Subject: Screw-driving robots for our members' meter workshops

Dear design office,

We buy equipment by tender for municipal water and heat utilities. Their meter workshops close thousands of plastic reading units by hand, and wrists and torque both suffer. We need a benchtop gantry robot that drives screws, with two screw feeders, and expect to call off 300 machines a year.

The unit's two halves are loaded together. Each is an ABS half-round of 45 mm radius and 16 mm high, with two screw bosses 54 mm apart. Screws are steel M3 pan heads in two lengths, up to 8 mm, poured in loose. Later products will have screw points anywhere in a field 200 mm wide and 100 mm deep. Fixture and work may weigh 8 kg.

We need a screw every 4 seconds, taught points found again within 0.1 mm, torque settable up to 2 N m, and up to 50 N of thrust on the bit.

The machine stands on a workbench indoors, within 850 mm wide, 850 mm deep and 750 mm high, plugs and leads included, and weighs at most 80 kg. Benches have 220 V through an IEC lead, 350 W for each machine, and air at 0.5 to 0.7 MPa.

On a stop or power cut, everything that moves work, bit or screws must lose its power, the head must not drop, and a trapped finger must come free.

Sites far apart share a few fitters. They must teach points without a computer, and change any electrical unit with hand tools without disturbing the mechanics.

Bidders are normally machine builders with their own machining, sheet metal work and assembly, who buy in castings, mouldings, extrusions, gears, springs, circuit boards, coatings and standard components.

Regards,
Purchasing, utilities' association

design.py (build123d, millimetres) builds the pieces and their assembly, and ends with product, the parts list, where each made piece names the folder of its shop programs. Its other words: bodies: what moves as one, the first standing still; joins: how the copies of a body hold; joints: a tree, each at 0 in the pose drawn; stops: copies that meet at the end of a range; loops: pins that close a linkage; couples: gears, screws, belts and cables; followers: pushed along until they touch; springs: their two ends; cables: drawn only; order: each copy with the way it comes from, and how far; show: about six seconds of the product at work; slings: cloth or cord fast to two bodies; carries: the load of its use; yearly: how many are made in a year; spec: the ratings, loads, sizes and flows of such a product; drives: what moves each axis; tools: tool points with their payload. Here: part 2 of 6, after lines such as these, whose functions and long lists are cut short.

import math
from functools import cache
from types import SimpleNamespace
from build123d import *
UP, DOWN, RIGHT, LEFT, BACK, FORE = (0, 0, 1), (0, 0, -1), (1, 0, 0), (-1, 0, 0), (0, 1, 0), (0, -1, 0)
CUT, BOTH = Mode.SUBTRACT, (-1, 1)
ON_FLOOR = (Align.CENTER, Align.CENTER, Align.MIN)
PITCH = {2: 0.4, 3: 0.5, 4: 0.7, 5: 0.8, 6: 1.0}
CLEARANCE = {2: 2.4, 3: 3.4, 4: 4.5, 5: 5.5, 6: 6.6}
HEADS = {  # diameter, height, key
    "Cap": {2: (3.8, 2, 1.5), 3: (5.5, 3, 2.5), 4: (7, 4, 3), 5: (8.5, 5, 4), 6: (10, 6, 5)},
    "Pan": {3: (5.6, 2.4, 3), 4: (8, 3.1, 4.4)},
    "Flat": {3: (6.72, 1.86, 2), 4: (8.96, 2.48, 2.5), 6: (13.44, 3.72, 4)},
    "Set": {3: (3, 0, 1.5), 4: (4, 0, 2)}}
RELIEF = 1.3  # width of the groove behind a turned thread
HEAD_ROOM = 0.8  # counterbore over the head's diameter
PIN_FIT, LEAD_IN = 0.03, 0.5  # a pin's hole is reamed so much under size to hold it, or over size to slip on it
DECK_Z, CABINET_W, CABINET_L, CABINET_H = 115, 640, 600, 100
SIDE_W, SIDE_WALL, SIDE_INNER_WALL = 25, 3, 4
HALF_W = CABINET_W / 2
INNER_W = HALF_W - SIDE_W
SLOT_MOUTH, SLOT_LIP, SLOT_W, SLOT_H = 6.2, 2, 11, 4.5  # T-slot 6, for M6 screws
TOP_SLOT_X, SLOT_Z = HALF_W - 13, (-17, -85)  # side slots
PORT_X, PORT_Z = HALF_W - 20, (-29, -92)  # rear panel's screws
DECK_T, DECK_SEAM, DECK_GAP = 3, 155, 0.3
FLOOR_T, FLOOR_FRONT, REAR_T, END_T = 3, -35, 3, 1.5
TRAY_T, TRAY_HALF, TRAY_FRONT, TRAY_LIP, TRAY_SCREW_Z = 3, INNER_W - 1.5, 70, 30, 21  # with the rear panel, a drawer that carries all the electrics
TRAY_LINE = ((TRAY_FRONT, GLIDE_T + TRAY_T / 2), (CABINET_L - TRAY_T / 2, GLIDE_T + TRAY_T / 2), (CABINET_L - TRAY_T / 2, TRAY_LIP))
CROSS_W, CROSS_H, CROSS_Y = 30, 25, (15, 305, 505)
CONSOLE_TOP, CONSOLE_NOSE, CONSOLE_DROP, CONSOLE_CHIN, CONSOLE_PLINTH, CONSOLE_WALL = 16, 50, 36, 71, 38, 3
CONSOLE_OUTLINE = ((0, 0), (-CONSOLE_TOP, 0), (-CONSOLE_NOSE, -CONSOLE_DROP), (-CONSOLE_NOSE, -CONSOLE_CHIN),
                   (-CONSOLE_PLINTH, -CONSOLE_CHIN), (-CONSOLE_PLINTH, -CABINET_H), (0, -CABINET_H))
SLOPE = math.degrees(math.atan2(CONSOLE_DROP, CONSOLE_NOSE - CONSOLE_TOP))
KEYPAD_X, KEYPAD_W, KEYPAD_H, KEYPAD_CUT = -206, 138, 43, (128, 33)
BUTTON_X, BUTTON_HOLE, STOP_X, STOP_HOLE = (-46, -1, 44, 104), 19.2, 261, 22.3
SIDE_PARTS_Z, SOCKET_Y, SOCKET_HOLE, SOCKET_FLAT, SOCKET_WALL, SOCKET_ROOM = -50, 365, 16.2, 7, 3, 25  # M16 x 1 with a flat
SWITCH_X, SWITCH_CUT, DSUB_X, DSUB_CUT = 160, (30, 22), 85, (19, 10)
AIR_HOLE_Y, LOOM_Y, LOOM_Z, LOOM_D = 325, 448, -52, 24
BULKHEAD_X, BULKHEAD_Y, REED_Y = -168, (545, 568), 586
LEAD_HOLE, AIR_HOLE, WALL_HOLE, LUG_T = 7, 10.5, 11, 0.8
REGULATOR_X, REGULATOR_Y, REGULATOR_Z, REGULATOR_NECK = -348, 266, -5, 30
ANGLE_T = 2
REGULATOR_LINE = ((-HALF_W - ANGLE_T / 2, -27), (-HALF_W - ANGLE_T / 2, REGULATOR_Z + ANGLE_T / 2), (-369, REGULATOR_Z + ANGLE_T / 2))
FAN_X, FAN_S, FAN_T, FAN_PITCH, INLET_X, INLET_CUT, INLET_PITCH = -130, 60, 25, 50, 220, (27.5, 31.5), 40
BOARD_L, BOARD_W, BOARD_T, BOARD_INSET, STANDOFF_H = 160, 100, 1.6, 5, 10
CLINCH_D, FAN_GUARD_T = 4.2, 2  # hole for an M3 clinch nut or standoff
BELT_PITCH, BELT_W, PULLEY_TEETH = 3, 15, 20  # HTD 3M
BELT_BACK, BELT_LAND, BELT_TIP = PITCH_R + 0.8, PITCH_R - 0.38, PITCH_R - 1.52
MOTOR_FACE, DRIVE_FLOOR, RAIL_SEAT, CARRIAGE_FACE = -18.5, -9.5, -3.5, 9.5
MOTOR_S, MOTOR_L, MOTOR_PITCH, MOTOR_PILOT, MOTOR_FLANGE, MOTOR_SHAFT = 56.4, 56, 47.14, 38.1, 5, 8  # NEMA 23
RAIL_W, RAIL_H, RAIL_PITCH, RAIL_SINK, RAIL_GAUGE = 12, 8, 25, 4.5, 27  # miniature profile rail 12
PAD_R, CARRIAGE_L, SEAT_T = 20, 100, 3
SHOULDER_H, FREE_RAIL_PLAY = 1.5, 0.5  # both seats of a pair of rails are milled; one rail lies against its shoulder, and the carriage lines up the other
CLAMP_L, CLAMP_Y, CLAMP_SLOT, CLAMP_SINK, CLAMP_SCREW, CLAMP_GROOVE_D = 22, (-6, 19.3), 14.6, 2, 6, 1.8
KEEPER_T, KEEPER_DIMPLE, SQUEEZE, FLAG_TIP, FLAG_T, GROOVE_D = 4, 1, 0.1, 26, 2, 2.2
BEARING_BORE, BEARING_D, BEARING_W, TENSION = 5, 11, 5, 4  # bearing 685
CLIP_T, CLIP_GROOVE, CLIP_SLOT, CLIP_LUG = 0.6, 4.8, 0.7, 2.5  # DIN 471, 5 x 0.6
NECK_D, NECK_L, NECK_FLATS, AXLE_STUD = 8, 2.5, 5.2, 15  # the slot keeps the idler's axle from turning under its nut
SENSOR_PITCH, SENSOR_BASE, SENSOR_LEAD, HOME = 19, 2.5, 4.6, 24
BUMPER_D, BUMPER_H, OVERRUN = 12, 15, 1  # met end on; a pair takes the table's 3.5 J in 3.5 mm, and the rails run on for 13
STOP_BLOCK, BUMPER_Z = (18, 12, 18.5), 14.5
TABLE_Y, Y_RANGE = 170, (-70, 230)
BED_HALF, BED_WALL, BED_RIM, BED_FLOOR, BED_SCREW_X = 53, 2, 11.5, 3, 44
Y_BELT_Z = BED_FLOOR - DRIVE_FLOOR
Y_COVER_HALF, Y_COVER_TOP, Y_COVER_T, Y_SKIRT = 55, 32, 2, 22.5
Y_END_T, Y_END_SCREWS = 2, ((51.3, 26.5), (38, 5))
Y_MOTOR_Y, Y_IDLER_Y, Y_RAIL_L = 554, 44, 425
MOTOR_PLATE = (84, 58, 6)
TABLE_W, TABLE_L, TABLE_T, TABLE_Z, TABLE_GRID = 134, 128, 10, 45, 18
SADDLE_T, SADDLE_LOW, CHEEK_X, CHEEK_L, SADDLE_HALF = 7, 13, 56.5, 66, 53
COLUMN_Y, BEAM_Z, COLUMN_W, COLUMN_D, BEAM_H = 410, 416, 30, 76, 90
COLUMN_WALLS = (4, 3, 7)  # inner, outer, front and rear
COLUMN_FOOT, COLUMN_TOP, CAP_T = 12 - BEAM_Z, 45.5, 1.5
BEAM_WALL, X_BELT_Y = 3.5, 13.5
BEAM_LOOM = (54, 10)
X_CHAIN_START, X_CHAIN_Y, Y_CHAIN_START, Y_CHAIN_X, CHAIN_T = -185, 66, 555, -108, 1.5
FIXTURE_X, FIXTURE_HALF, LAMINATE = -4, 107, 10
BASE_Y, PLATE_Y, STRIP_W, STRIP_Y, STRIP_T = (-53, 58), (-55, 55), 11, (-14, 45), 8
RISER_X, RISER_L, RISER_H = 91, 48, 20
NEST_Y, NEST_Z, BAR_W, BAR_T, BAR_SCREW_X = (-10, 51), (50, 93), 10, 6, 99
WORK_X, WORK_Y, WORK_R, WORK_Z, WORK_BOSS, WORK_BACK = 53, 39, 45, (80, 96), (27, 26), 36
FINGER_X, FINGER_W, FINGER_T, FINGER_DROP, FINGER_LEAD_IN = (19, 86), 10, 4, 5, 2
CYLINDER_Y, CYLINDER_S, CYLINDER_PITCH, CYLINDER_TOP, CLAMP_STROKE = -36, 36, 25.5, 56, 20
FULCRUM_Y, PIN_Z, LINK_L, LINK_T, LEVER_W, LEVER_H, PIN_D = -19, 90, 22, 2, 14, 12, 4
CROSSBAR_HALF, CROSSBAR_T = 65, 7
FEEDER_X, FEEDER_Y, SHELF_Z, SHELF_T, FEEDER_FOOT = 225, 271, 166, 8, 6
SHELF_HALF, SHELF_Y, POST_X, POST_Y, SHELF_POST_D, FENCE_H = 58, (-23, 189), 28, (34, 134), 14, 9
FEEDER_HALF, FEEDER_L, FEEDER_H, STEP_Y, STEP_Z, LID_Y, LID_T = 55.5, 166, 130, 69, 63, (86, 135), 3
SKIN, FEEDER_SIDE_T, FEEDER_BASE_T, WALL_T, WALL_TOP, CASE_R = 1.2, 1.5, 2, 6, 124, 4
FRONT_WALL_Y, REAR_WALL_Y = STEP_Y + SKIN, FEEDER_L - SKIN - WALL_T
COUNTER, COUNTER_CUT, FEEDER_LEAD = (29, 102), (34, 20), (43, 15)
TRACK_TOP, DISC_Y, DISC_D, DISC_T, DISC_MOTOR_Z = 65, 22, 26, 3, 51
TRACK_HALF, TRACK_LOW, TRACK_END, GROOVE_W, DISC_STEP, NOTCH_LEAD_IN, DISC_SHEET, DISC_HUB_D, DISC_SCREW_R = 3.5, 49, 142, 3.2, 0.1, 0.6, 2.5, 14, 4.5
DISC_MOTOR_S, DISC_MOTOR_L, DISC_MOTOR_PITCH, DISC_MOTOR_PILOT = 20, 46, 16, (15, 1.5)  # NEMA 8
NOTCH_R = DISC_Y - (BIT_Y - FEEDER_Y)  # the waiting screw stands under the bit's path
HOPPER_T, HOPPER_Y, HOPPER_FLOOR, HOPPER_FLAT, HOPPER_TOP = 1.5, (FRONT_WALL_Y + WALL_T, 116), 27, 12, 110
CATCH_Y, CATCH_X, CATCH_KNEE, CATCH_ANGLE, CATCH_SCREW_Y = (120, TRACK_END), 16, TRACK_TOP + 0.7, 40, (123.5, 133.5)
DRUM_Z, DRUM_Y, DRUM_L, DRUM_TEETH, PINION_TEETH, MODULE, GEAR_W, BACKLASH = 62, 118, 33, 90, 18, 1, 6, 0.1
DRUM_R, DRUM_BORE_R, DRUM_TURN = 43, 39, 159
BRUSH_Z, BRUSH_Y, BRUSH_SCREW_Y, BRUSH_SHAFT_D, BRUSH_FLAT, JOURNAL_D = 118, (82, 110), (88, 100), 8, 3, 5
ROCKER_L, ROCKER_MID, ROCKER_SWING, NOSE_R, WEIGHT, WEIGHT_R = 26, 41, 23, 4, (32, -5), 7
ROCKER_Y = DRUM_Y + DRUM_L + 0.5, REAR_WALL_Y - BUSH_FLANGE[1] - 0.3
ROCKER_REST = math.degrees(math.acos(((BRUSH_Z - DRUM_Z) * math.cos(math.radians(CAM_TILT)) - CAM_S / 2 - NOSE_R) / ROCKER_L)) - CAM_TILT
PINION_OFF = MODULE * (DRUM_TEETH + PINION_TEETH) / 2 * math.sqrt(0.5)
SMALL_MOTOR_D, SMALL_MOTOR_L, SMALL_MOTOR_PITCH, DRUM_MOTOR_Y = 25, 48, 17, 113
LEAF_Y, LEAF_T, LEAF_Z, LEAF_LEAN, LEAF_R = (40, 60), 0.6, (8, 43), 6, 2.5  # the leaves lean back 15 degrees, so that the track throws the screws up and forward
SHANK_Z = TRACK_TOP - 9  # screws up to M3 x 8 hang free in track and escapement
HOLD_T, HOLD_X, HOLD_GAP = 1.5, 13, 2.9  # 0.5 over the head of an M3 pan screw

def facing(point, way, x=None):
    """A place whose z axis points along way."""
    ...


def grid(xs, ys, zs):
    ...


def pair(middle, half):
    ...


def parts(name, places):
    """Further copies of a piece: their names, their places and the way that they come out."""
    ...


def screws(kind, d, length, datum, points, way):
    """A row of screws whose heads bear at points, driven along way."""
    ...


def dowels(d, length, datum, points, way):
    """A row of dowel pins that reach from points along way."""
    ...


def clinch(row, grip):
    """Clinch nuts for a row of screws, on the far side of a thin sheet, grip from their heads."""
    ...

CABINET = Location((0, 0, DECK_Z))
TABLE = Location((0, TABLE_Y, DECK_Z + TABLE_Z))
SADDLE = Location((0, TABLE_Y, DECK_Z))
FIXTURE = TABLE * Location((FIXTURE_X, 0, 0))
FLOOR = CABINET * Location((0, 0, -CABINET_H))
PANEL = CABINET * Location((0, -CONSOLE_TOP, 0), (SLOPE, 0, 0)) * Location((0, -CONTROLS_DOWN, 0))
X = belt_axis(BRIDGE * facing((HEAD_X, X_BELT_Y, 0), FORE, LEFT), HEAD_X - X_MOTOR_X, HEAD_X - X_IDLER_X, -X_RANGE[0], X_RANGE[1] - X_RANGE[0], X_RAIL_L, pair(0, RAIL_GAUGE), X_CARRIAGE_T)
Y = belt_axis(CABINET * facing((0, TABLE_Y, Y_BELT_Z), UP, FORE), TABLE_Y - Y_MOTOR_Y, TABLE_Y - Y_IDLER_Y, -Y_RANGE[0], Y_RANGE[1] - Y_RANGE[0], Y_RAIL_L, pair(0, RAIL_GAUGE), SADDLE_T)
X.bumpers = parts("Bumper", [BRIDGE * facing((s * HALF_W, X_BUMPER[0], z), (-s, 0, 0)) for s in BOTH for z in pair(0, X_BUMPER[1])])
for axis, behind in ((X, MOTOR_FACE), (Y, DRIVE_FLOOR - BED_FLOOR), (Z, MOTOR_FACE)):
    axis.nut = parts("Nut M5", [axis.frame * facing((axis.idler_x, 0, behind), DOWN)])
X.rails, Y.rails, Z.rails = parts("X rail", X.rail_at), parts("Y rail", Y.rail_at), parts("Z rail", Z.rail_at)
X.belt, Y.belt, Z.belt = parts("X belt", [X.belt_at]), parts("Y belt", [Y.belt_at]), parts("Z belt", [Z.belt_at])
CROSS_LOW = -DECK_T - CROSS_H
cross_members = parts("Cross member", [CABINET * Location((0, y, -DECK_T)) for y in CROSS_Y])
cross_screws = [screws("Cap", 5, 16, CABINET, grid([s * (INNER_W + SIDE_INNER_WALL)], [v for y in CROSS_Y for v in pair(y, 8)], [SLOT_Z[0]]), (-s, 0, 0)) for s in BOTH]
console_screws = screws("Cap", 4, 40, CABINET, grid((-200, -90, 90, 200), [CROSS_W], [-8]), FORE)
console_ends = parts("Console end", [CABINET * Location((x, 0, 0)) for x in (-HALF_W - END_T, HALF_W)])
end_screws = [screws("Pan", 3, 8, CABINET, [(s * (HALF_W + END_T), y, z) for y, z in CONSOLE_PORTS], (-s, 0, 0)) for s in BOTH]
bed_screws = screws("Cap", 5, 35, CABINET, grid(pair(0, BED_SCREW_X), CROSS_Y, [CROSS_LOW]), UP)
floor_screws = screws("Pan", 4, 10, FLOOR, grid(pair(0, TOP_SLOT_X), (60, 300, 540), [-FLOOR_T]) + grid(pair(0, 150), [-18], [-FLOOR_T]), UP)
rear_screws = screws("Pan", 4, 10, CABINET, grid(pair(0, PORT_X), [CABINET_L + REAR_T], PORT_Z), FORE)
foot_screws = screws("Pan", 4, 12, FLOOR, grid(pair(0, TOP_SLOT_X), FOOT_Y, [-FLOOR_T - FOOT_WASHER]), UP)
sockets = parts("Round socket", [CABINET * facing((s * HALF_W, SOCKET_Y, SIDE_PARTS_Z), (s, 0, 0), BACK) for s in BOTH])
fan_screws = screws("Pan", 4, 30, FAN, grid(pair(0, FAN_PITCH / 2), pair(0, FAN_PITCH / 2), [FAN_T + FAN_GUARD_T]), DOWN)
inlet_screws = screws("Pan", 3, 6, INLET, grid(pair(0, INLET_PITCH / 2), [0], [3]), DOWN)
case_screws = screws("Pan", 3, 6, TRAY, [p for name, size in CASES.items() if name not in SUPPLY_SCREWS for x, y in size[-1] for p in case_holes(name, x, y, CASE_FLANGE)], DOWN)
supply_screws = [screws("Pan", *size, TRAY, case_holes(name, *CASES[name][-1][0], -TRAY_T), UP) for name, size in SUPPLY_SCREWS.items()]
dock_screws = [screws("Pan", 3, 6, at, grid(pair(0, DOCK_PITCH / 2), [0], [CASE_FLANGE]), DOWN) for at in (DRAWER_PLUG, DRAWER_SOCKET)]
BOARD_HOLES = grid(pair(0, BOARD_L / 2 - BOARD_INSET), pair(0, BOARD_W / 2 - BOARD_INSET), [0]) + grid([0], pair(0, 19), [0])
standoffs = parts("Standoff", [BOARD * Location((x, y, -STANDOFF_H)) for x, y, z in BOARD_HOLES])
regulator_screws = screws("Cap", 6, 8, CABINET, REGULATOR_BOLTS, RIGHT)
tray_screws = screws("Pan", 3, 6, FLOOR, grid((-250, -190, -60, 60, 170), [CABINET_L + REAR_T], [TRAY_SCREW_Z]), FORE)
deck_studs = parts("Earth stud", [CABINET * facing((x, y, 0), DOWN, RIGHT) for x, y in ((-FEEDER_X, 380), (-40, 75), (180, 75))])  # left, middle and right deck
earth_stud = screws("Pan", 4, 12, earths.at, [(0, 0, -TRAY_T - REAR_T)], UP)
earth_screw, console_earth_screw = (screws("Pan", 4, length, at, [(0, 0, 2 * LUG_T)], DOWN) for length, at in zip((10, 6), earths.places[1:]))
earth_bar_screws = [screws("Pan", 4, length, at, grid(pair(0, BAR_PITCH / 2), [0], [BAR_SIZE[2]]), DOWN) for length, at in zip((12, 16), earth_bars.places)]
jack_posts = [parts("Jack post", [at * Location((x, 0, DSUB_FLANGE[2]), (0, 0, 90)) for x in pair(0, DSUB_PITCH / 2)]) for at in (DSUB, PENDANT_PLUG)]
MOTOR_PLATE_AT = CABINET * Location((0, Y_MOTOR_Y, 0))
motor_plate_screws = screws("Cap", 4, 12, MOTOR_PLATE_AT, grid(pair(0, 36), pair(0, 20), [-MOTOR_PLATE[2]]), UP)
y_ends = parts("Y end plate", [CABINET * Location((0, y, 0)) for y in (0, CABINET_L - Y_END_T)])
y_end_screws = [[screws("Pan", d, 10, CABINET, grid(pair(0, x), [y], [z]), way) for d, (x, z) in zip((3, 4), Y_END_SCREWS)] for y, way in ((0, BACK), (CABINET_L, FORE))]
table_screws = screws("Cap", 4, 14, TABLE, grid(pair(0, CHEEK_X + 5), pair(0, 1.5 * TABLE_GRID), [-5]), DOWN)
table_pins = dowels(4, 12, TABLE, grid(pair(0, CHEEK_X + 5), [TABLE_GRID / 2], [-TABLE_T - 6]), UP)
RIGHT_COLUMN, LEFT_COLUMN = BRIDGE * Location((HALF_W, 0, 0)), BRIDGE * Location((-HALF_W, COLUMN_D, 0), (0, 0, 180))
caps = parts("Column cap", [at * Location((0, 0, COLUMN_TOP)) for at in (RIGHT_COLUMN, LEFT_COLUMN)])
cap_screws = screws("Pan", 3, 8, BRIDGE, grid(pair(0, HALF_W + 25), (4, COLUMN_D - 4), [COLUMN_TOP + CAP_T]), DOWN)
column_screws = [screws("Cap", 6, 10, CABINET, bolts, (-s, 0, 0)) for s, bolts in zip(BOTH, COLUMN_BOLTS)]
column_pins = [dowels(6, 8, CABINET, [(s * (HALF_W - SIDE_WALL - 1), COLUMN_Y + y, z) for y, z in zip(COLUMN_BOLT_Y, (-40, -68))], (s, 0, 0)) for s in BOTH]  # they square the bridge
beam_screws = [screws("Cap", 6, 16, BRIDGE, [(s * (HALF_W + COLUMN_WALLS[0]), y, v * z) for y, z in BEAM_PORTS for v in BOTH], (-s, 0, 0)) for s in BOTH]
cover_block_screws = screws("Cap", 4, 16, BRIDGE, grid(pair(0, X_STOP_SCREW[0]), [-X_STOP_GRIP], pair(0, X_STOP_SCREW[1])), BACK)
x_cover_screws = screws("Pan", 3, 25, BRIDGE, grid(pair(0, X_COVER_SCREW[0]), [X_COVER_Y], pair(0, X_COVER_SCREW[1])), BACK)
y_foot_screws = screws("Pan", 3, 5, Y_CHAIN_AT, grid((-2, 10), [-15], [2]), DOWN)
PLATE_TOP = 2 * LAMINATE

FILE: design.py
base_screws = screws("Cap", 4, 12, TABLE, grid(pair(0, 2.5 * TABLE_GRID), pair(0, 2 * TABLE_GRID), [4]), DOWN)
fixture_pins = dowels(6, 24, TABLE, grid(pair(0, 2 * TABLE_GRID), [1.5 * TABLE_GRID], [1 - TABLE_T]), UP)  # the fixture goes back on where it was taught
plate_screws = screws("Cap", 5, 12, FIXTURE, [(-61, -36, 13), (34, -28, 13), *grid(pair(0, 74), [12], [13])], DOWN)
strip_screws = screws("Cap", 3, 12, FIXTURE, grid([FIXTURE_HALF + STRIP_W / 2], (0, 36), [LAMINATE + 4]), DOWN)
RISER_Y = 20
risers = parts("Riser", [FIXTURE * Location((x, RISER_Y, PLATE_TOP)) for x in pair(0, RISER_X)])
riser_screws = screws("Cap", 4, 35, FIXTURE, grid(pair(0, RISER_X), pair(RISER_Y, 14), [NEST_Z[0] - 4.5]), DOWN)
riser_pins = dowels(4, 45, FIXTURE, grid(pair(0, RISER_X), [RISER_Y], [LAMINATE + 2]), UP)
nest_screws = screws("Cap", 4, 20, FIXTURE, grid((*pair(-WORK_X, 18), *pair(WORK_X, 18)), [18], [NEST_Z[0] + 11]), DOWN)
BAR_Y, BAR_TOP = NEST_Y[1] - BAR_W / 2, NEST_Z[1] + BAR_T
FINGERS = [(s * x, BAR_Y, BAR_TOP) for s in BOTH for x in FINGER_X]
fingers = parts("Finger", [FIXTURE * Location(p) for p in FINGERS])
finger_screws = screws("Pan", 3, 20, FIXTURE, [(x, y, z + FINGER_T) for x, y, z in FINGERS], DOWN)
bar_screws = screws("Flat", 3, 12, FIXTURE, grid((-BAR_SCREW_X, 0, BAR_SCREW_X), [BAR_Y], [BAR_TOP]), DOWN)
works = parts("Workpiece", [FIXTURE * Location((x, WORK_Y, WORK_Z[0])) for x in pair(0, WORK_X)])
CYLINDER = FIXTURE * Location((0, CYLINDER_Y, PLATE_TOP))
FULCRUM = FIXTURE * Location((0, FULCRUM_Y, CYLINDER_TOP))
LEVER = FIXTURE * Location((0, CYLINDER_Y, PIN_Z))
FULCRUM_T = 5
cylinder_screws = [screws("Cap", 4, length, FIXTURE, grid(pair(0, CYLINDER_PITCH / 2), [CYLINDER_Y + s * CYLINDER_PITCH / 2], [z]), DOWN)
                   for s, length, z in ((-1, 40, CYLINDER_TOP - 4.5), (1, 50, CYLINDER_TOP + FULCRUM_T))]
links = parts("Link", [FIXTURE * Location((x, FULCRUM_Y, PIN_Z)) for x in (-LEVER_W / 2 - 0.1 - LINK_T, LEVER_W / 2 + 0.1)])
link_pins = parts("Link pin", [FIXTURE * facing((-10, FULCRUM_Y, z), RIGHT) for z in (PIN_Z - LINK_L, PIN_Z)])
ROD_PIN = LEVER * facing((-LEVER_W / 2, 0, 0), RIGHT)
CROSSBAR = FIXTURE * Location((0, 0, WORK_Z[1]))
crossbar_screws = screws("Cap", 3, 12, CROSSBAR, grid([0], (-9, -1), [CROSSBAR_T - 1]), DOWN)
throttles = parts("Throttle fitting", [CYLINDER * facing((-CYLINDER_S / 2, 0, z), LEFT) for z in (8, 28)])
Y_HOLDER = FIXTURE * Location((Y_CHAIN_X - FIXTURE_X, -50, PLATE_TOP), (0, 0, 90))
y_holder_screws = screws("Pan", 3, 8, Y_HOLDER, grid((-2, 10), [-15], [2]), DOWN)


def feeder(x):
    """The pieces of one feeder and its stand."""
    at = Location((x, FEEDER_Y, SHELF_Z + FEEDER_FOOT))
    shelf = at * Location((0, 0, -FEEDER_FOOT))
    posts = [grid(pair(x, POST_X), [FEEDER_Y + y], [0]) for y in POST_Y]
    front_wall, rear_wall, side = FRONT_WALL_Y + WALL_T / 2, REAR_WALL_Y + WALL_T / 2, FEEDER_HALF + FEEDER_SIDE_T
    drum_motor, disc_motor = at * facing((-PINION_OFF, DRUM_MOTOR_Y, DRUM_Z - PINION_OFF), BACK, RIGHT), at * Location((0, DISC_Y, DISC_MOTOR_Z), (0, 0, 180))
    foot_spots, leaf_mid = grid(pair(0, 45), (17, 149), [0]), sum(LEAF_Y) / 2
    brush = at * facing((0, 0, BRUSH_Z), BACK, LEFT) * Rotation(0, 0, ROCKER_REST - ROCKER_MID)
    catches = [at, at * Location((0, sum(CATCH_Y), 0), (0, 0, 180))]
    one = lambda name, place=at: parts(name, [place])
    f = SimpleNamespace(
        at=at, shelf=one("Shelf", shelf),
        posts=parts("Shelf post", [CABINET * Location(p) for p in posts[0] + posts[1]]),
        post_screws=[screws("Cap", 6, 40, CABINET, [(x, y, CROSS_LOW) for x, y, z in posts[0]], UP), screws("Cap", 6, 16, CABINET, [(x, y, -DECK_T) for x, y, z in posts[1]], UP)],
        shelf_screws=screws("Flat", 6, 20, shelf, grid(pair(0, POST_X), POST_Y, [0]), DOWN),
        fences=parts("Fence", [shelf, shelf * Location((0, FEEDER_L, 0), (0, 0, 180))]),
        fence_screws=screws("Cap", 4, 16, shelf, grid(pair(0, 14), (-11, FEEDER_L + 11), [FENCE_H]), DOWN),
        base=one("Feeder base"), front=one("Feeder front"), face=one("Feeder face"), back=one("Feeder back"), lid=one("Feeder lid"),
        sides=parts("Feeder side", [at * Location((v, 0, 0)) for v in (-side, FEEDER_HALF)]),
        block=one("Front block"), front_wall=one("Front wall"), rear_wall=one("Rear wall"), hopper=one("Hopper"),
        hopper_front=one("Hopper front"), hopper_back=one("Hopper back"), track=one("Screw track"), catches=parts("Catch plate", catches),
        escapement=one("Escapement"), disc=one("Index disc", at * Location((0, DISC_Y, TRACK_TOP))), hub=one("Disc hub", disc_motor),
        leaf_base=one("Leaf base"), leaves=parts("Leaf spring", [at * Location((0, y, 0)) for y in (LEAF_Y[0] - LEAF_T, LEAF_Y[1])]),
        shaker=one("Vibration motor", at * facing((7, leaf_mid + LEAF_LEAN, LEAF_Z[1] + 4), RIGHT, BACK)),
        drum=one("Drum", at * facing((0, DRUM_Y, DRUM_Z), BACK, RIGHT) * Rotation(0, 0, DRUM_TURN)), axle=one("Drum axle", at * facing((0, REAR_WALL_Y, DRUM_Z), FORE)),
        pinion=one("Pinion", drum_motor * Location((0, 0, DRUM_Y - DRUM_MOTOR_Y), (0, 0, 5))), angle=one("Motor angle"),
        motor=one("Feeder motor", drum_motor), shaft=one("Feeder motor shaft", drum_motor * Rotation(0, 0, 5)),
        disc_motor=one("Disc motor", disc_motor), disc_shaft=one("Disc motor shaft", disc_motor),
        hold_arm=one("Hold-down arm"), hold_down=one("Hold-down"),
        brush=one("Brush", brush), brush_shaft=one("Brush shaft", brush), rocker=one("Brush rocker", brush),
        bushes=parts("Brush bush", [at * facing((0, HOPPER_Y[0], BRUSH_Z), BACK), at * facing((0, REAR_WALL_Y, BRUSH_Z), FORE)]),
        eyes=parts("Feeder sensor", [at * Location((v, DISC_Y - NOTCH_R, TRACK_TOP - DISC_T)) for v in pair(0, 24)]),
        counter=one("Counter", at * facing((COUNTER[0], STEP_Y, COUNTER[1]), FORE, RIGHT)),
        digits=one("Counter window", at * facing((COUNTER[0], STEP_Y, COUNTER[1]), FORE, RIGHT)),
        keys=parts("Counter key", [at * facing((COUNTER[0] + v, STEP_Y - 0.8, COUNTER[1] - 9), FORE) for v in (-14, -3, 12)]),
        lamp=one("Counter lamp", at * facing((COUNTER[0] + 4.5, STEP_Y - 0.8, COUNTER[1] - 9), FORE)),
        switch=one("Feeder switch", at * Location((33, 148, FEEDER_H))), grommet=one("Feeder grommet", at * facing((FEEDER_LEAD[0], FEEDER_L, FEEDER_LEAD[1]), BACK)),
        wall_grommet=one("Wall grommet", at * facing((FEEDER_LEAD[0], FRONT_WALL_Y, FEEDER_LEAD[1]), FORE)),
        feet=parts("Feeder foot", [at * facing(p, DOWN) for p in foot_spots]),
        foot_screws=screws("Pan", 3, 8, at, [(x, y, -3) for x, y, z in foot_spots], UP),
        wall_screws=screws("Pan", 3, 8, at, grid(pair(0, 16), (front_wall, rear_wall), [0]), UP),
        block_screws=screws("Pan", 3, 8, at, grid(pair(0, 38), [6], [0]), UP),
        leaf_base_screws=screws("Pan", 3, 8, at, grid(pair(0, 6), [leaf_mid], [0]), UP),
        angle_screws=screws("Pan", 3, 6, at, grid(pair(-PINION_OFF, 7), [DRUM_MOTOR_Y - 12], [0]), UP),
        side_screws=[screws("Pan", 3, 8, at, [(s * side, y, z) for y, z in ((5, 28), (front_wall, 72), (front_wall, 119), (rear_wall, 25), (rear_wall, 119))], (-s, 0, 0)) for s in BOTH],
        hopper_screws=[screws("Pan", 3, 5, at, grid([s * side], (86, 108), [103]), (-s, 0, 0)) for s in BOTH],
        front_screws=screws("Pan", 4, 8, at, grid((-26, 0, 26), [0], [18]), BACK),
        face_screws=screws("Pan", 3, 6, at, grid(pair(0, 28), [STEP_Y], [56]), BACK),
        back_screws=screws("Pan", 3, 6, at, grid(pair(0, 40), [FEEDER_L], (40, 110)), FORE),
        escapement_screws=screws("Pan", 3, 10, at, grid(pair(0, 9), [0], [43]), BACK),
        leaf_screws=[screws("Pan", 3, 6, at, [(0, y, LEAF_Z[0]), (0, y + LEAF_LEAN, LEAF_Z[1])], way) for y, way in ((LEAF_Y[0] - LEAF_T, BACK), (LEAF_Y[1] + LEAF_T, FORE))],
        shaker_screws=screws("Pan", 3, 6, at, grid([9], pair(leaf_mid + LEAF_LEAN, 6), [LEAF_Z[1] + 4]), LEFT),
        drum_motor_screws=screws("Pan", 3, 5, drum_motor, grid(pair(0, SMALL_MOTOR_PITCH / 2), [0], [ANGLE_T]), DOWN),
        disc_motor_screws=screws("Cap", 2, 5, disc_motor, grid(pair(0, DISC_MOTOR_PITCH / 2), pair(0, DISC_MOTOR_PITCH / 2), [3]), DOWN),
        hub_screws=screws("Cap", 2, 6, at * Location((0, DISC_Y, TRACK_TOP - DISC_STEP), (0, 0, 135)), grid(pair(0, DISC_SCREW_R), [0], [0]), DOWN),
        pinion_screw=screws("Set", 3, 4, drum_motor * Rotation(0, 0, 5), [(0, 5.5, 13)], FORE),
        disc_screw=screws("Set", 3, 5, disc_motor, [(0, 6.5, 6)], FORE),
        eye_screws=screws("Pan", 3, 5, at, grid(pair(0, 24), [DISC_Y + 2], [TRACK_TOP - DISC_T + 1.5]), DOWN),
        arm_screw=screws("Pan", 3, 8, at, [(26, STEP_Y - HOLD_T, 79)], BACK),
        hold_screws=screws("Pan", 3, 5, at, grid([HOLD_X + HOLD_T], (47, 57), [78.5]), LEFT),
        ramp_screws=screws("Pan", 3, 6, at, grid(pair(0, 18), [HOPPER_Y[0] + HOPPER_T], [84]), FORE),
        catch_screws=[screws("Pan", 3, 6, place, grid([TRACK_HALF + SKIN], CATCH_SCREW_Y, [(TRACK_LOW + SHANK_Z) / 2]), LEFT) for place in catches],
        brush_screws=screws("Pan", 3, 8, brush, grid([-BRUSH_FLAT - 2], [0], BRUSH_SCREW_Y), RIGHT),
        rocker_screw=screws("Set", 3, 5, brush, [(-WEIGHT_R, 0, sum(ROCKER_Y) / 2)], RIGHT))
    f.foot_nuts, f.angle_nuts = clinch(f.foot_screws, 3 + FEEDER_BASE_T), clinch(f.angle_screws, FEEDER_BASE_T + ANGLE_T)
    f.hopper_nuts, f.hold_nuts = [clinch(row, FEEDER_SIDE_T + HOPPER_T) for row in f.hopper_screws], clinch(f.hold_screws, 2 * HOLD_T)
    return f


FEEDERS = [feeder(x) for x in pair(0, FEEDER_X)]
F = FEEDERS[0]


# ======== Features that many pieces share ========

def block(xs, ys, zs, mode=Mode.ADD):
    """A box between the given faces."""
    with Locations((min(xs), min(ys), min(zs))):
        Box(*(max(v) - min(v) for v in (xs, ys, zs)), align=Align.MIN, mode=mode)


def rod(d, start, way, length, mode=Mode.ADD):
    """A cylinder from start along way."""
    with Locations(facing(start, way)):
        Cylinder(d / 2, length, align=ON_FLOOR, mode=mode)


def patch(us, vs, mode=Mode.ADD, r=0):
    """A rectangle between the given edges, in a sketch."""
    with Locations((sum(us) / 2, sum(vs) / 2)):
        sizes = abs(us[1] - us[0]), abs(vs[1] - vs[0])
        RectangleRounded(*sizes, r, mode=mode) if r else Rectangle(*sizes, mode=mode)


def outline(points, mode=Mode.ADD):
    """A polygon through points, whichever way they run."""
    points = list(points)
    area = sum(a[0] * b[1] - b[0] * a[1] for a, b in zip(points, points[1:] + points[:1]))
    Polygon(*(points if area > 0 else points[::-1]), align=None, mode=mode)


def turned(profile):
    """The solid that a half section (radius, z) gives about z."""
    with BuildPart() as part:
        with BuildSketch(Plane.XZ):
            outline(profile)
        revolve(axis=Axis.Z)
    return part.part


def stud(d, length):
    """The half section of a threaded end below z = 0, from its tip to the relief at its shoulder."""
    root = d / 2 - 0.7 * PITCH[d]
    return [(0, -length), (d / 2 - 0.5, -length), (d / 2, 0.5 - length), (d / 2, -RELIEF), (root, -RELIEF), (root, 0)]


def folded(line, t, radii=None):
    """The section of a bent sheet round its middle line, with the inside radii of its bends."""
    radii = radii or [t] * (len(line) - 2)
    with BuildSketch() as section:
        with BuildLine():
            FilletPolyline(*line, radius=[r + t / 2 for r in radii])
        trace(line_width=t)
    return section.sketch


@cache
def hole_tool(use, kind, d, length, room):
    """What a screw needs cut away: a clearance hole with room for its head, a blind thread, or a thread right through."""
    if use == "tap":
        thread, pilot, core = length + 1.6 * PITCH[d], length + 3 * PITCH[d], (d - PITCH[d]) / 2
        return turned([(0, 0), (d / 2, 0), (d / 2, -thread), (core, -thread), (core, -pilot), (0, -pilot - 0.36 * core)])
    if use == "through":
        return turned([(0, 1), (d / 2, 1), (d / 2, -length - room), (0, -length - room)])
    r, head = CLEARANCE[d] / 2, HEADS[kind][d][0] / 2
    seat = [(r, r - head), (head, 0), (head, room)] if kind == "Flat" else [(r, 0), (head + HEAD_ROOM / 2, 0), (head + HEAD_ROOM / 2, room)]
    return turned([(0, -length), (r, -length), *seat, (0, room)])


def holes(part, place, clear=(), tap=(), through=(), room=7, past=3):
    """Drills part, which stands at place, for those screws of the rows that reach it."""
    box, back, tools = part.part.bounding_box(), place.inverse(), []
    for use, rows, extra in (("clear", clear, room), ("tap", tap, 0), ("through", through, past)):
        for row in rows:
            for at in row.places:
                tool = hole_tool(use, row.kind, row.d, row.length, extra).moved(back * at)
                near = tool.bounding_box()
                if all(a < d - 0.01 and c < b - 0.01 for a, b, c, d in zip(near.min, near.max, box.min, box.max)):
                    tools.append(tool)
    add(tools, mode=CUT)


def pin_holes(place, row, fit, past=20):
    """Reams the piece that stands at place right through for a row of dowels."""
    for at in row.places:
        with Locations(place.inverse() * at * Location((0, 0, row.length / 2))):
            Cylinder((row.d + fit) / 2, row.length + 2 * past, mode=CUT)


def slots(place, row, travel, way, depth):
    """Slots in the piece that stands at place, which let it be set along way under a row of screws."""
    for at in row.places:
        head = Plane(place.inverse() * at)
        with Locations(facing(head.origin, -head.z_dir, way)):
            Box(travel, CLEARANCE[row.d], depth, align=ON_FLOOR, mode=CUT)
            with GridLocations(travel, 1, 2, 1):
                Cylinder(CLEARANCE[row.d] / 2, depth, align=ON_FLOOR, mode=CUT)


def studs(row, d, length):
    """The studs or shanks of other pieces, as a row to drill for."""
    return SimpleNamespace(places=row.places, kind="Set", d=d, length=length)


def idler_slot(axis, place):
    """The slot in which the idler's axle is shifted to tension the belt."""
    width, length = NECK_FLATS + 0.1, TENSION + NECK_D / 2
    with Locations(place.inverse() * axis.frame * Location((axis.idler_x, 0, MOTOR_FACE))):
        Box(length, width, DRIVE_FLOOR - MOTOR_FACE, align=ON_FLOOR, mode=CUT)
        with GridLocations(length, 1, 2, 1):
            Cylinder(width / 2, DRIVE_FLOOR - MOTOR_FACE, align=ON_FLOOR, mode=CUT)


def clamp_pocket(axis, place):
    """What a carriage loses to the belt clamp's head, so that the pocket's ends take the belt's pull."""
    with BuildPart() as pocket:
        for wider, depth, taper in ((0, CLAMP_SINK, 0), (LEAD_IN, LEAD_IN, 45)):
            with BuildSketch(Plane(place.inverse() * axis.frame).offset(CARRIAGE_FACE)):
                patch(pair(0, CLAMP_L / 2 + 0.03 + wider), (CLAMP_Y[0] - 0.5 - wider, CLAMP_Y[1] + 0.5 + wider), r=1.6 + wider)
            extrude(amount=depth, taper=taper)
    return pocket.part


def rail_seats(axis, place, length):
    """Mills the land under a pair of rails down to their seats."""
    for s, play in zip(BOTH, (0, FREE_RAIL_PLAY)):
        width = RAIL_GAUGE + RAIL_W / 2 + play
        with Locations(place.inverse() * axis.frame * Location((axis.middle, s * width / 2, RAIL_SEAT))):
            Box(2 * length, width, SHOULDER_H, align=ON_FLOOR, mode=CUT)


@cache
def socket_hole():
    """The flat keeps a round socket from turning."""
    with BuildSketch() as hole:
        Circle(SOCKET_HOLE / 2)
        patch(pair(0, SOCKET_HOLE), (SOCKET_FLAT, SOCKET_HOLE), CUT)
        fillet([v for v in hole.vertices() if v.Y > SOCKET_FLAT - 0.1], 3.2)
    return hole.sketch


def drive_openings(axis, place):
    """The motor's pilot bore, the idler's slot and the hole for the home sensor's lead."""
    idler_slot(axis, place)
    for x, d in ((axis.motor_x, MOTOR_PILOT + 0.1), (axis.sensor_x, SENSOR_LEAD)):
        with Locations(place.inverse() * axis.frame * Location((x, 0, MOTOR_FACE))):
            Cylinder(d / 2, DRIVE_FLOOR - MOTOR_FACE, align=ON_FLOOR, mode=CUT)


def gear_face(teeth):
    """An involute spur gear of 20 degrees, with a tooth on x."""
    pitch_r = MODULE * teeth / 2
    base, root, tip = pitch_r * math.cos(math.radians(20)), pitch_r - 1.25 * MODULE, pitch_r + MODULE
    involute = lambda r: math.tan(a := math.acos(min(base / r, 1))) - a
    half = lambda r: (math.pi * MODULE / 2 - BACKLASH) / (2 * pitch_r) + involute(pitch_r) - involute(r)
    radii = [root, *([base] if base > root else []), pitch_r - 0.3 * MODULE, pitch_r + 0.35 * MODULE, tip]
    flanks = [(r, -half(r)) for r in radii] + [(r, half(r)) for r in radii[::-1]]
    return [(r * math.cos(a + 2 * math.pi * k / teeth), r * math.sin(a + 2 * math.pi * k / teeth)) for k in range(teeth) for r, a in flanks]


# ======== Cabinet ========

@cache
def side_section(hand):
    """The extruded side, seen from the front: one T-slot on top, two outside."""
    x = lambda inward: hand * (HALF_W - inward)
    with BuildSketch() as section:
        patch((x(0), x(SIDE_W)), (-CABINET_H, 0), r=1)
        inner, behind = SIDE_W - SIDE_INNER_WALL, SLOT_LIP + SLOT_H + 2.5
        outline([(x(u), z) for u, z in ((behind, -9), (inner, -9), (inner, PORT_Z[0] + 4.5), (15.5, PORT_Z[0] + 4.5), (15.5, PORT_Z[0] - 4.5), (inner, PORT_Z[0] - 4.5),
                                        (inner, PORT_Z[1] + 4.5), (15.5, PORT_Z[1] + 4.5), (15.5, -94), (behind, -94), (behind, -77), (SIDE_WALL, -77),
                                        (SIDE_WALL, -25), (behind, -25))], CUT)
        patch(pair(hand * TOP_SLOT_X, SLOT_MOUTH / 2), (-SLOT_LIP, 0), CUT)
        patch(pair(hand * TOP_SLOT_X, SLOT_W / 2), (-SLOT_LIP - SLOT_H, -SLOT_LIP), CUT)
        for z in SLOT_Z:
            patch((x(0), x(SLOT_LIP)), pair(z, SLOT_MOUTH / 2), CUT)
            patch((x(SLOT_LIP), x(SLOT_LIP + SLOT_H)), pair(z, SLOT_W / 2), CUT)
    return section.sketch


def cabinet_side(hand):
    with BuildPart() as side:
        extrude(Plane.XZ * side_section(hand), CABINET_L, dir=BACK)
        extrude(Plane(CABINET.inverse() * sockets.places[hand > 0]) * socket_hole(), SIDE_WALL, dir=(-hand, 0, 0), mode=CUT)
        pin_holes(CABINET, column_pins[hand > 0], PIN_FIT, past=1)
        for at in column_pins[hand > 0].places:  # for the drift
            rod(10, (hand * INNER_W, *tuple((CABINET.inverse() * at).position)[1:]), (hand, 0, 0), SIDE_INNER_WALL, CUT)
        rod(SOCKET_ROOM, (hand * INNER_W, SOCKET_Y, SIDE_PARTS_Z), (hand, 0, 0), SIDE_INNER_WALL, CUT)
        if hand < 0:
            rod(LOOM_D, (-HALF_W, LOOM_Y, LOOM_Z), RIGHT, SIDE_W, CUT)
            rod(AIR_HOLE, (-HALF_W, AIR_HOLE_Y, SIDE_PARTS_Z), RIGHT, SIDE_W, CUT)
        holes(side, CABINET, clear=cross_screws, tap=[rear_screws], through=[floor_screws, foot_screws], room=SIDE_W, past=1.5)
    return side.part


@cache
def make_right_side():
    return cabinet_side(1)


@cache
def make_left_side():
    return cabinet_side(-1)


@cache
def make_cross_member():
    """All three carry the holes for the Y bed, the feeder posts, the console and the earth bar."""
    with BuildPart() as member:
        block(pair(0, INNER_W), pair(0, CROSS_W / 2), (-CROSS_H, 0))
        holes(member, cross_members.at, clear=[bed_screws, console_screws], tap=[*cross_screws, earth_screw, earth_bar_screws[1]])
        with Locations(*[(s * FEEDER_X + x, 0, 0) for s in BOTH for x in pair(0, POST_X)]):
            Hole(CLEARANCE[6] / 2)
    return member.part


@cache
def console_section():
    with BuildSketch() as section:
        outline(CONSOLE_OUTLINE)
        w, knee = CONSOLE_WALL, CONSOLE_WALL * math.tan(math.radians(SLOPE / 2))
        outline([(0, -12), (-9.5, -12), (-9.5, -w), (-CONSOLE_TOP + knee, -w), (-CONSOLE_NOSE + w, -CONSOLE_DROP - w * math.tan(math.radians(45 - SLOPE / 2))),
                 (-CONSOLE_NOSE + w, -60.5), (-39.5, -60.5), (-39.5, -CONSOLE_CHIN + w), (-CONSOLE_PLINTH + w, -CONSOLE_CHIN + w), (-CONSOLE_PLINTH + w, -89),
                 (-27.5, -89), (-27.5, -CABINET_H + 5), (0, -CABINET_H + 5)], CUT)
    return section.sketch

@cache
def make_console():
    with BuildPart() as console:
        extrude(Plane.YZ * console_section(), HALF_W, both=True)
        with BuildSketch(Plane(CABINET.inverse() * PANEL)):
            patch(pair(KEYPAD_X, KEYPAD_CUT[0] / 2), pair(0, KEYPAD_CUT[1] / 2), r=3.5)
            with Locations(*[(x, 0) for x in BUTTON_X]):
                Circle(BUTTON_HOLE / 2)
            with Locations((STOP_X, 0)):
                Circle(STOP_HOLE / 2)
        extrude(amount=-CONSOLE_WALL, mode=CUT)
        holes(console, CABINET, tap=[*end_screws, console_earth_screw], through=[console_screws, floor_screws], past=0.5)
    return console.part


@cache
def make_console_end():
    with BuildPart() as plate:
        with BuildSketch(Plane.YZ) as face:
            outline(CONSOLE_OUTLINE)
            fillet(face.vertices(), 1)
        extrude(amount=END_T)
        holes(plate, console_ends.places[1], clear=end_screws)
    return plate.part


DECK_STUD_HOLES = studs(SimpleNamespace(places=[at * Rotation(180, 0, 0) for at in deck_studs.places]), 4, DECK_T)


def outer_deck(hand):
    with BuildPart() as deck:
        block((hand * (DECK_SEAM + DECK_GAP), hand * (INNER_W - DECK_GAP)), (DECK_GAP, CABINET_L - DECK_GAP), (-DECK_T, 0))
        holes(deck, CABINET, clear=[row for f in FEEDERS for row in f.post_screws], through=[DECK_STUD_HOLES])
        if hand < 0:
            for y in BULKHEAD_Y:
                rod(10, (BULKHEAD_X, y, 0), DOWN, DECK_T, CUT)  # M10 x 1
            rod(LEAD_HOLE, (BULKHEAD_X, REED_Y, 0), DOWN, DECK_T, CUT)
    return deck.part


@cache
def make_left_deck():
    return outer_deck(-1)


@cache
def make_right_deck():
    return outer_deck(1)


@cache
def make_middle_deck():
    with BuildPart() as deck:
        with BuildSketch():
            patch(pair(0, DECK_SEAM - DECK_GAP), (DECK_GAP, CABINET_L - DECK_GAP))
            patch(pair(0, MOTOR_PLATE[0] / 2 + 2), pair(Y_MOTOR_Y, MOTOR_PLATE[1] / 2 + 2), CUT, r=3)
            patch(pair(0, 10), (Y_IDLER_Y - 12, TABLE_Y - Y.sensor_x + 15), CUT, r=5)  # idler nut and sensor lead
        extrude(amount=-DECK_T)
        holes(deck, CABINET, clear=[bed_screws], through=[y_foot_screws, DECK_STUD_HOLES])
    return deck.part


@cache
def make_floor():
    with BuildPart() as floor:
        with BuildSketch():
            patch(pair(0, HALF_W - 2), (FLOOR_FRONT, CABINET_L), r=2)
            with Locations((170, 38)):  # air inlet before the supplies
                with GridLocations(13, 1, 12, 1):
                    SlotOverall(50, 6, rotation=90, mode=CUT)
            with Locations((0, Y_IDLER_Y)):  # for the spanner that tensions the Y belt
                SlotCenterToCenter(TENSION, 14, rotation=90, mode=CUT)
        extrude(amount=-FLOOR_T)
        holes(floor, FLOOR, clear=[floor_screws, foot_screws], through=dock_screws[1:])
    return floor.part


@cache
def make_tray():
    with BuildPart() as tray:
        extrude(Plane.YZ * folded(TRAY_LINE, TRAY_T), TRAY_HALF, both=True)
        block(pair(FAN_X, FAN_S / 2 + 3), (CABINET_L - TRAY_T, CABINET_L), (CABINET_H + SIDE_PARTS_Z - FAN_S / 2 - 1, TRAY_LIP), CUT)
        with Locations(*[FLOOR.inverse() * at for at in standoffs.places]):
            Cylinder(CLINCH_D / 2, TRAY_T, align=ON_FLOOR, mode=CUT)
        holes(tray, FLOOR, clear=[earth_stud, *supply_screws], through=[case_screws, tray_screws, dock_screws[0], earth_bar_screws[0]], room=1, past=1)
    return tray.part


@cache
def make_rear_panel():
    with BuildPart() as panel:
        with BuildSketch(Plane.XZ.offset(-CABINET_L)):
            patch(pair(0, HALF_W), (-CABINET_H, 0), r=2)
            for x, (w, h) in ((INLET_X, INLET_CUT), (SWITCH_X, SWITCH_CUT), (DSUB_X, DSUB_CUT)):
                patch(pair(x, w / 2), pair(SIDE_PARTS_Z, h / 2), CUT, r=1)
            for k in range(-3, 4):  # fan grille
                with Locations((FAN_X + 7 * k, SIDE_PARTS_Z)):
                    SlotOverall(round(2 * math.sqrt(27 ** 2 - (7 * k) ** 2)), 4, rotation=90, mode=CUT)
        extrude(amount=-REAR_T)
        holes(panel, CABINET, clear=[rear_screws, tray_screws], through=[fan_screws, inlet_screws, studs(jack_posts[0], 3, 5), earth_stud])
    return panel.part


@cache
def make_regulator_bracket():
    with BuildPart() as bracket:
        extrude(Plane.XZ.offset(-REGULATOR_Y) * folded(REGULATOR_LINE, ANGLE_T), 35, both=True)
        for s in BOTH:
            block((-400, -HALF_W - 8), (REGULATOR_Y + s * 21, REGULATOR_Y + s * 40), (-10, 0), CUT)
        rod(REGULATOR_NECK + 0.5, (REGULATOR_X, REGULATOR_Y, 0), DOWN, 10, CUT)
        holes(bracket, CABINET, clear=[regulator_screws], room=1)
    return bracket.part


@cache
def make_motion_board():
    with BuildPart() as board:
        with BuildSketch():
            Rectangle(BOARD_L, BOARD_W)
            with Locations(*BOARD_HOLES):
                Circle(1.6, mode=CUT)
        extrude(amount=BOARD_T)
    return board.part


# ======== Belt drive ========

IDLER_AXLE = [*[(r, z - NECK_L) for r, z in stud(5, AXLE_STUD - NECK_L)], (NECK_D / 2, -NECK_L), (NECK_D / 2, 0),
              (6, 0), (6, 1.5), (3.4, 1.5), (3.4, 2), (BEARING_BORE / 2, 2), (BEARING_BORE / 2, 2 + BELT_W),
              (CLIP_GROOVE / 2, 2 + BELT_W), (CLIP_GROOVE / 2, 2 + BELT_W + CLIP_SLOT), (BEARING_BORE / 2, 2 + BELT_W + CLIP_SLOT),
              (BEARING_BORE / 2, 3.4 + BELT_W), (2.2, 3.7 + BELT_W), (0, 3.7 + BELT_W)]


@cache
def make_idler_axle():
    """M5 stud, neck with two flats, collar, bearing journal and the groove of a DIN 471 circlip."""
    with BuildPart() as axle:
        with BuildSketch(Plane.XZ):
            outline(IDLER_AXLE)
        revolve(axis=Axis.Z)
        for s in BOTH:
            block(pair(0, NECK_D), (s * NECK_FLATS / 2, s * NECK_D), (-NECK_L, 0), CUT)
    return axle.part


CLAMP_GROOVES = [(k * BELT_PITCH, BELT_LAND - 0.28) for k in range(-3, 4)]


@cache
def make_belt_clamp():
    """A U over the belt: seven grooves in one jaw take its teeth, two set screws in the other press it home. The blade is the home sensor's flag."""
    with BuildPart() as clamp:
        with BuildSketch(Plane.XY.offset(-BELT_W / 2)) as face:
            patch(pair(0, CLAMP_L / 2), CLAMP_Y)
            chamfer(face.vertices(), 1)
            patch((0, FLAG_TIP), pair(0, FLAG_T / 2))
            fillet([v for v in face.vertices() if abs(v.X - CLAMP_L / 2) < 0.1 and abs(v.Y) < FLAG_T], 3.2)
            with Locations(*CLAMP_GROOVES):
                Circle(CLAMP_GROOVE_D / 2, mode=CUT)
        extrude(amount=BELT_W / 2 + CARRIAGE_FACE + CLAMP_SINK)
        block(pair(0, CLAMP_L), (BELT_LAND, CLAMP_SLOT), pair(0, BELT_W / 2), CUT)
        block(pair(0, FLAG_TIP), (CLAMP_Y[0], 4.5), (-BELT_W, -4), CUT)  # passes over the sensor's foot
        for zs in ((-BELT_W, -2), (CARRIAGE_FACE - 0.5, BELT_W)):
            block((CLAMP_L / 2, FLAG_TIP), pair(0, 4.5), zs, CUT)
        holes(clamp, X.frame, through=[X.clamp_screws], past=11)
        holes(clamp, X.frame, through=[X.keeper_screws], past=0)
    return clamp.part


@cache
def make_belt_keeper():
    """Squeezes the belt's back into the clamp's grooves; the set screws' tips sit in its dimples."""
    face = BELT_BACK - SQUEEZE
    with BuildPart() as keeper:
        block(pair(0, CLAMP_L / 2), (face, face + KEEPER_T), (-BELT_W / 2, BELT_W / 2 - 0.2))
        chamfer(keeper.edges().filter_by(Axis.Z).group_by(Axis.Y)[0], LEAD_IN)
        for x in pair(0, CLAMP_SCREW):
            rod(3.2, (x, face + KEEPER_T, 1), FORE, KEEPER_DIMPLE, CUT)
    return keeper.part


@cache
def make_stop_block():
    length, width, height = STOP_BLOCK
    with BuildPart() as stop:
        block((-length, 0), pair(0, width / 2), (0, height))
        holes(stop, Y.stops.at, tap=[*Y.stop_screws, studs(Y.bumpers, 4, 8)])
    return stop.part


# ======== Y module ========

@cache
def bed_section():
    with BuildSketch() as section:
        patch(pair(0, BED_HALF), (0, BED_RIM))
        patch(pair(0, BED_HALF - BED_WALL), (Y_BELT_Z + RAIL_SEAT + SHOULDER_H, BED_RIM), CUT)
        patch(pair(0, PAD_R), (BED_FLOOR, BED_RIM), CUT)
    return section.sketch


@cache
def make_y_bed():
    with BuildPart() as bed:
        extrude(Plane.XZ.offset(-Y_END_T) * bed_section(), CABINET_L - 2 * Y_END_T, dir=BACK)
        rail_seats(Y, CABINET, CABINET_L)
        drive_openings(Y, CABINET)
        holes(bed, CABINET, clear=Y.stop_screws, tap=[Y.rail_screws, y_end_screws[0][1], y_end_screws[1][1]], through=[Y.sensor_screws])
        holes(bed, CABINET, through=[bed_screws, motor_plate_screws], past=5)
    return bed.part


@cache
def y_cover_section():
    with BuildSketch() as section:
        patch(pair(0, Y_COVER_HALF), (Y_SKIRT, Y_COVER_TOP), r=1)
        patch(pair(0, Y_COVER_HALF - 7.4), (Y_SKIRT, Y_COVER_TOP - Y_COVER_T), CUT)
    return section.sketch


@cache
def make_y_cover():
    with BuildPart() as cover:
        extrude(Plane.XZ.offset(-Y_END_T) * y_cover_section(), CABINET_L - 2 * Y_END_T, dir=BACK)
        holes(cover, CABINET, tap=[y_end_screws[0][0], y_end_screws[1][0]])
    return cover.part


@cache
def make_y_end_plate():
    with BuildPart() as plate:
        with BuildSketch(Plane.XZ):
            patch(pair(0, Y_COVER_HALF), (0, Y_COVER_TOP), r=1)
        extrude(amount=-Y_END_T)
        holes(plate, y_ends.at, clear=y_end_screws[0])
    return plate.part


@cache
def make_y_motor_plate():
    with BuildPart() as plate:
        with BuildSketch():
            RectangleRounded(*MOTOR_PLATE[:2], 3)
            Circle(MOTOR_PILOT / 2 + 0.05, mode=CUT)
        extrude(amount=-MOTOR_PLATE[2])
        holes(plate, MOTOR_PLATE_AT, clear=[motor_plate_screws], through=[Y.motor_screws])
    return plate.part


@cache
def make_y_saddle():
    """Dips under the cover's skirts and rises on both sides to the table."""
    face, skirt = Y_BELT_Z + CARRIAGE_FACE, Y_COVER_HALF - 8.5
    half = [(0, face), (41.5, face), (41.5, SADDLE_LOW), (TABLE_W / 2, SADDLE_LOW), (TABLE_W / 2, TABLE_Z - TABLE_T), (CHEEK_X, TABLE_Z - TABLE_T),
            (CHEEK_X, Y_SKIRT - 1.5), (skirt, Y_SKIRT - 1.5), (skirt, face + SADDLE_T), (0, face + SADDLE_T)]
    with BuildPart() as saddle:
        with BuildSketch(Plane.XZ):
            outline(half[1:-1] + [(-x, z) for x, z in half[-2:0:-1]])
        extrude(amount=SADDLE_HALF, both=True)
        for x, s, z in grid(pair(0, RAIL_GAUGE), BOTH, [Y_BELT_Z + RAIL_SEAT + RAIL_H + 0.5]):  # lips that meet the bumpers
            block(pair(x, BUMPER_D / 2 + 1), (s * CARRIAGE_L / 2, s * SADDLE_HALF), (z, face))
        with BuildSketch():
            for x, y, z in grid(BOTH, BOTH, [0]):
                patch((x * 43, x * TABLE_W), (y * CHEEK_L / 2, y * CARRIAGE_L), r=3.5)
        extrude(amount=TABLE_Z, mode=CUT)
        holes(saddle, SADDLE, clear=[Y.block_screws, Y.clamp_screws], tap=[table_screws])
        add(clamp_pocket(Y, SADDLE), mode=CUT)
        pin_holes(SADDLE, table_pins, -PIN_FIT)
    return saddle.part


@cache
def make_table():
    with BuildPart() as table:
        block(pair(0, TABLE_W / 2), pair(0, TABLE_L / 2), (-TABLE_T, 0))
        chamfer(table.edges().filter_by(Axis.Z), 2)
        with GridLocations(TABLE_GRID, TABLE_GRID, 8, 7):
            Hole(2)  # M4
        holes(table, TABLE, clear=[table_screws])
        pin_holes(TABLE, table_pins, PIN_FIT)
        pin_holes(TABLE, fixture_pins, -PIN_FIT)
    return table.part


# ======== Bridge ========

@cache
def column_section():
    inner, outer, ends = COLUMN_WALLS
    with BuildSketch() as section:
        patch((0, COLUMN_W), (0, COLUMN_D), r=1)
        patch((inner, COLUMN_W - outer), (ends, COLUMN_D - ends), CUT, r=1)
        for x in (0, COLUMN_W):
            for y in (10, COLUMN_D - 10):
                patch(pair(x, 1), pair(y, 1), CUT)
    return section.sketch


def column(place, hand):
    with BuildPart() as post:
        extrude(Plane.XY.offset(COLUMN_FOOT) * column_section(), COLUMN_TOP - COLUMN_FOOT)
        if hand < 0:  # the loom's way from the cabinet into the beam
            rod(LOOM_D, (0, COLUMN_D - (LOOM_Y - COLUMN_Y), DECK_Z + LOOM_Z - BEAM_Z), RIGHT, COLUMN_WALLS[0], CUT)
            rod(LOOM_D, (0, COLUMN_D - BEAM_LOOM[0], BEAM_LOOM[1]), RIGHT, COLUMN_WALLS[0], CUT)
        holes(post, place, clear=column_screws + beam_screws, tap=[cap_screws], through=[cover_block_screws], room=COLUMN_W)
        holes(post, place, through=[x_cover_screws], past=0)
        pin_holes(place, column_pins[hand > 0], -PIN_FIT, past=1)
    return post.part


@cache
def make_right_column():
    return column(RIGHT_COLUMN, 1)


@cache
def make_left_column():
    return column(LEFT_COLUMN, -1)


@cache
def make_column_cap():
    with BuildPart() as cap:
        with BuildSketch():
            patch((0, COLUMN_W), (0, COLUMN_D), r=1.5)
        extrude(amount=CAP_T)
        holes(cap, caps.at, clear=[cap_screws])
    return cap.part


@cache
def beam_section():
    """An open channel for rails and belt before a closed box."""
    top, inside = BEAM_H / 2, BEAM_H / 2 - BEAM_WALL
    with BuildSketch() as section:
        patch((0, COLUMN_D), (-top, top), r=1)
        patch((0, X_BELT_Y - RAIL_SEAT - SHOULDER_H), (-inside, inside), CUT)
        patch((0, X_BELT_Y - DRIVE_FLOOR), pair(0, PAD_R), CUT)
        half = [(X_BELT_Y - MOTOR_FACE, inside), (55.5, inside), (55.5, 31), (COLUMN_D - BEAM_WALL, 31)]
        outline(half + [(y, -z) for y, z in half[::-1]], CUT)
        for y in (18, 33, 50):
            for z in (-top, top):
                patch(pair(y, 1), pair(z, 0.8), CUT)
    return section.sketch
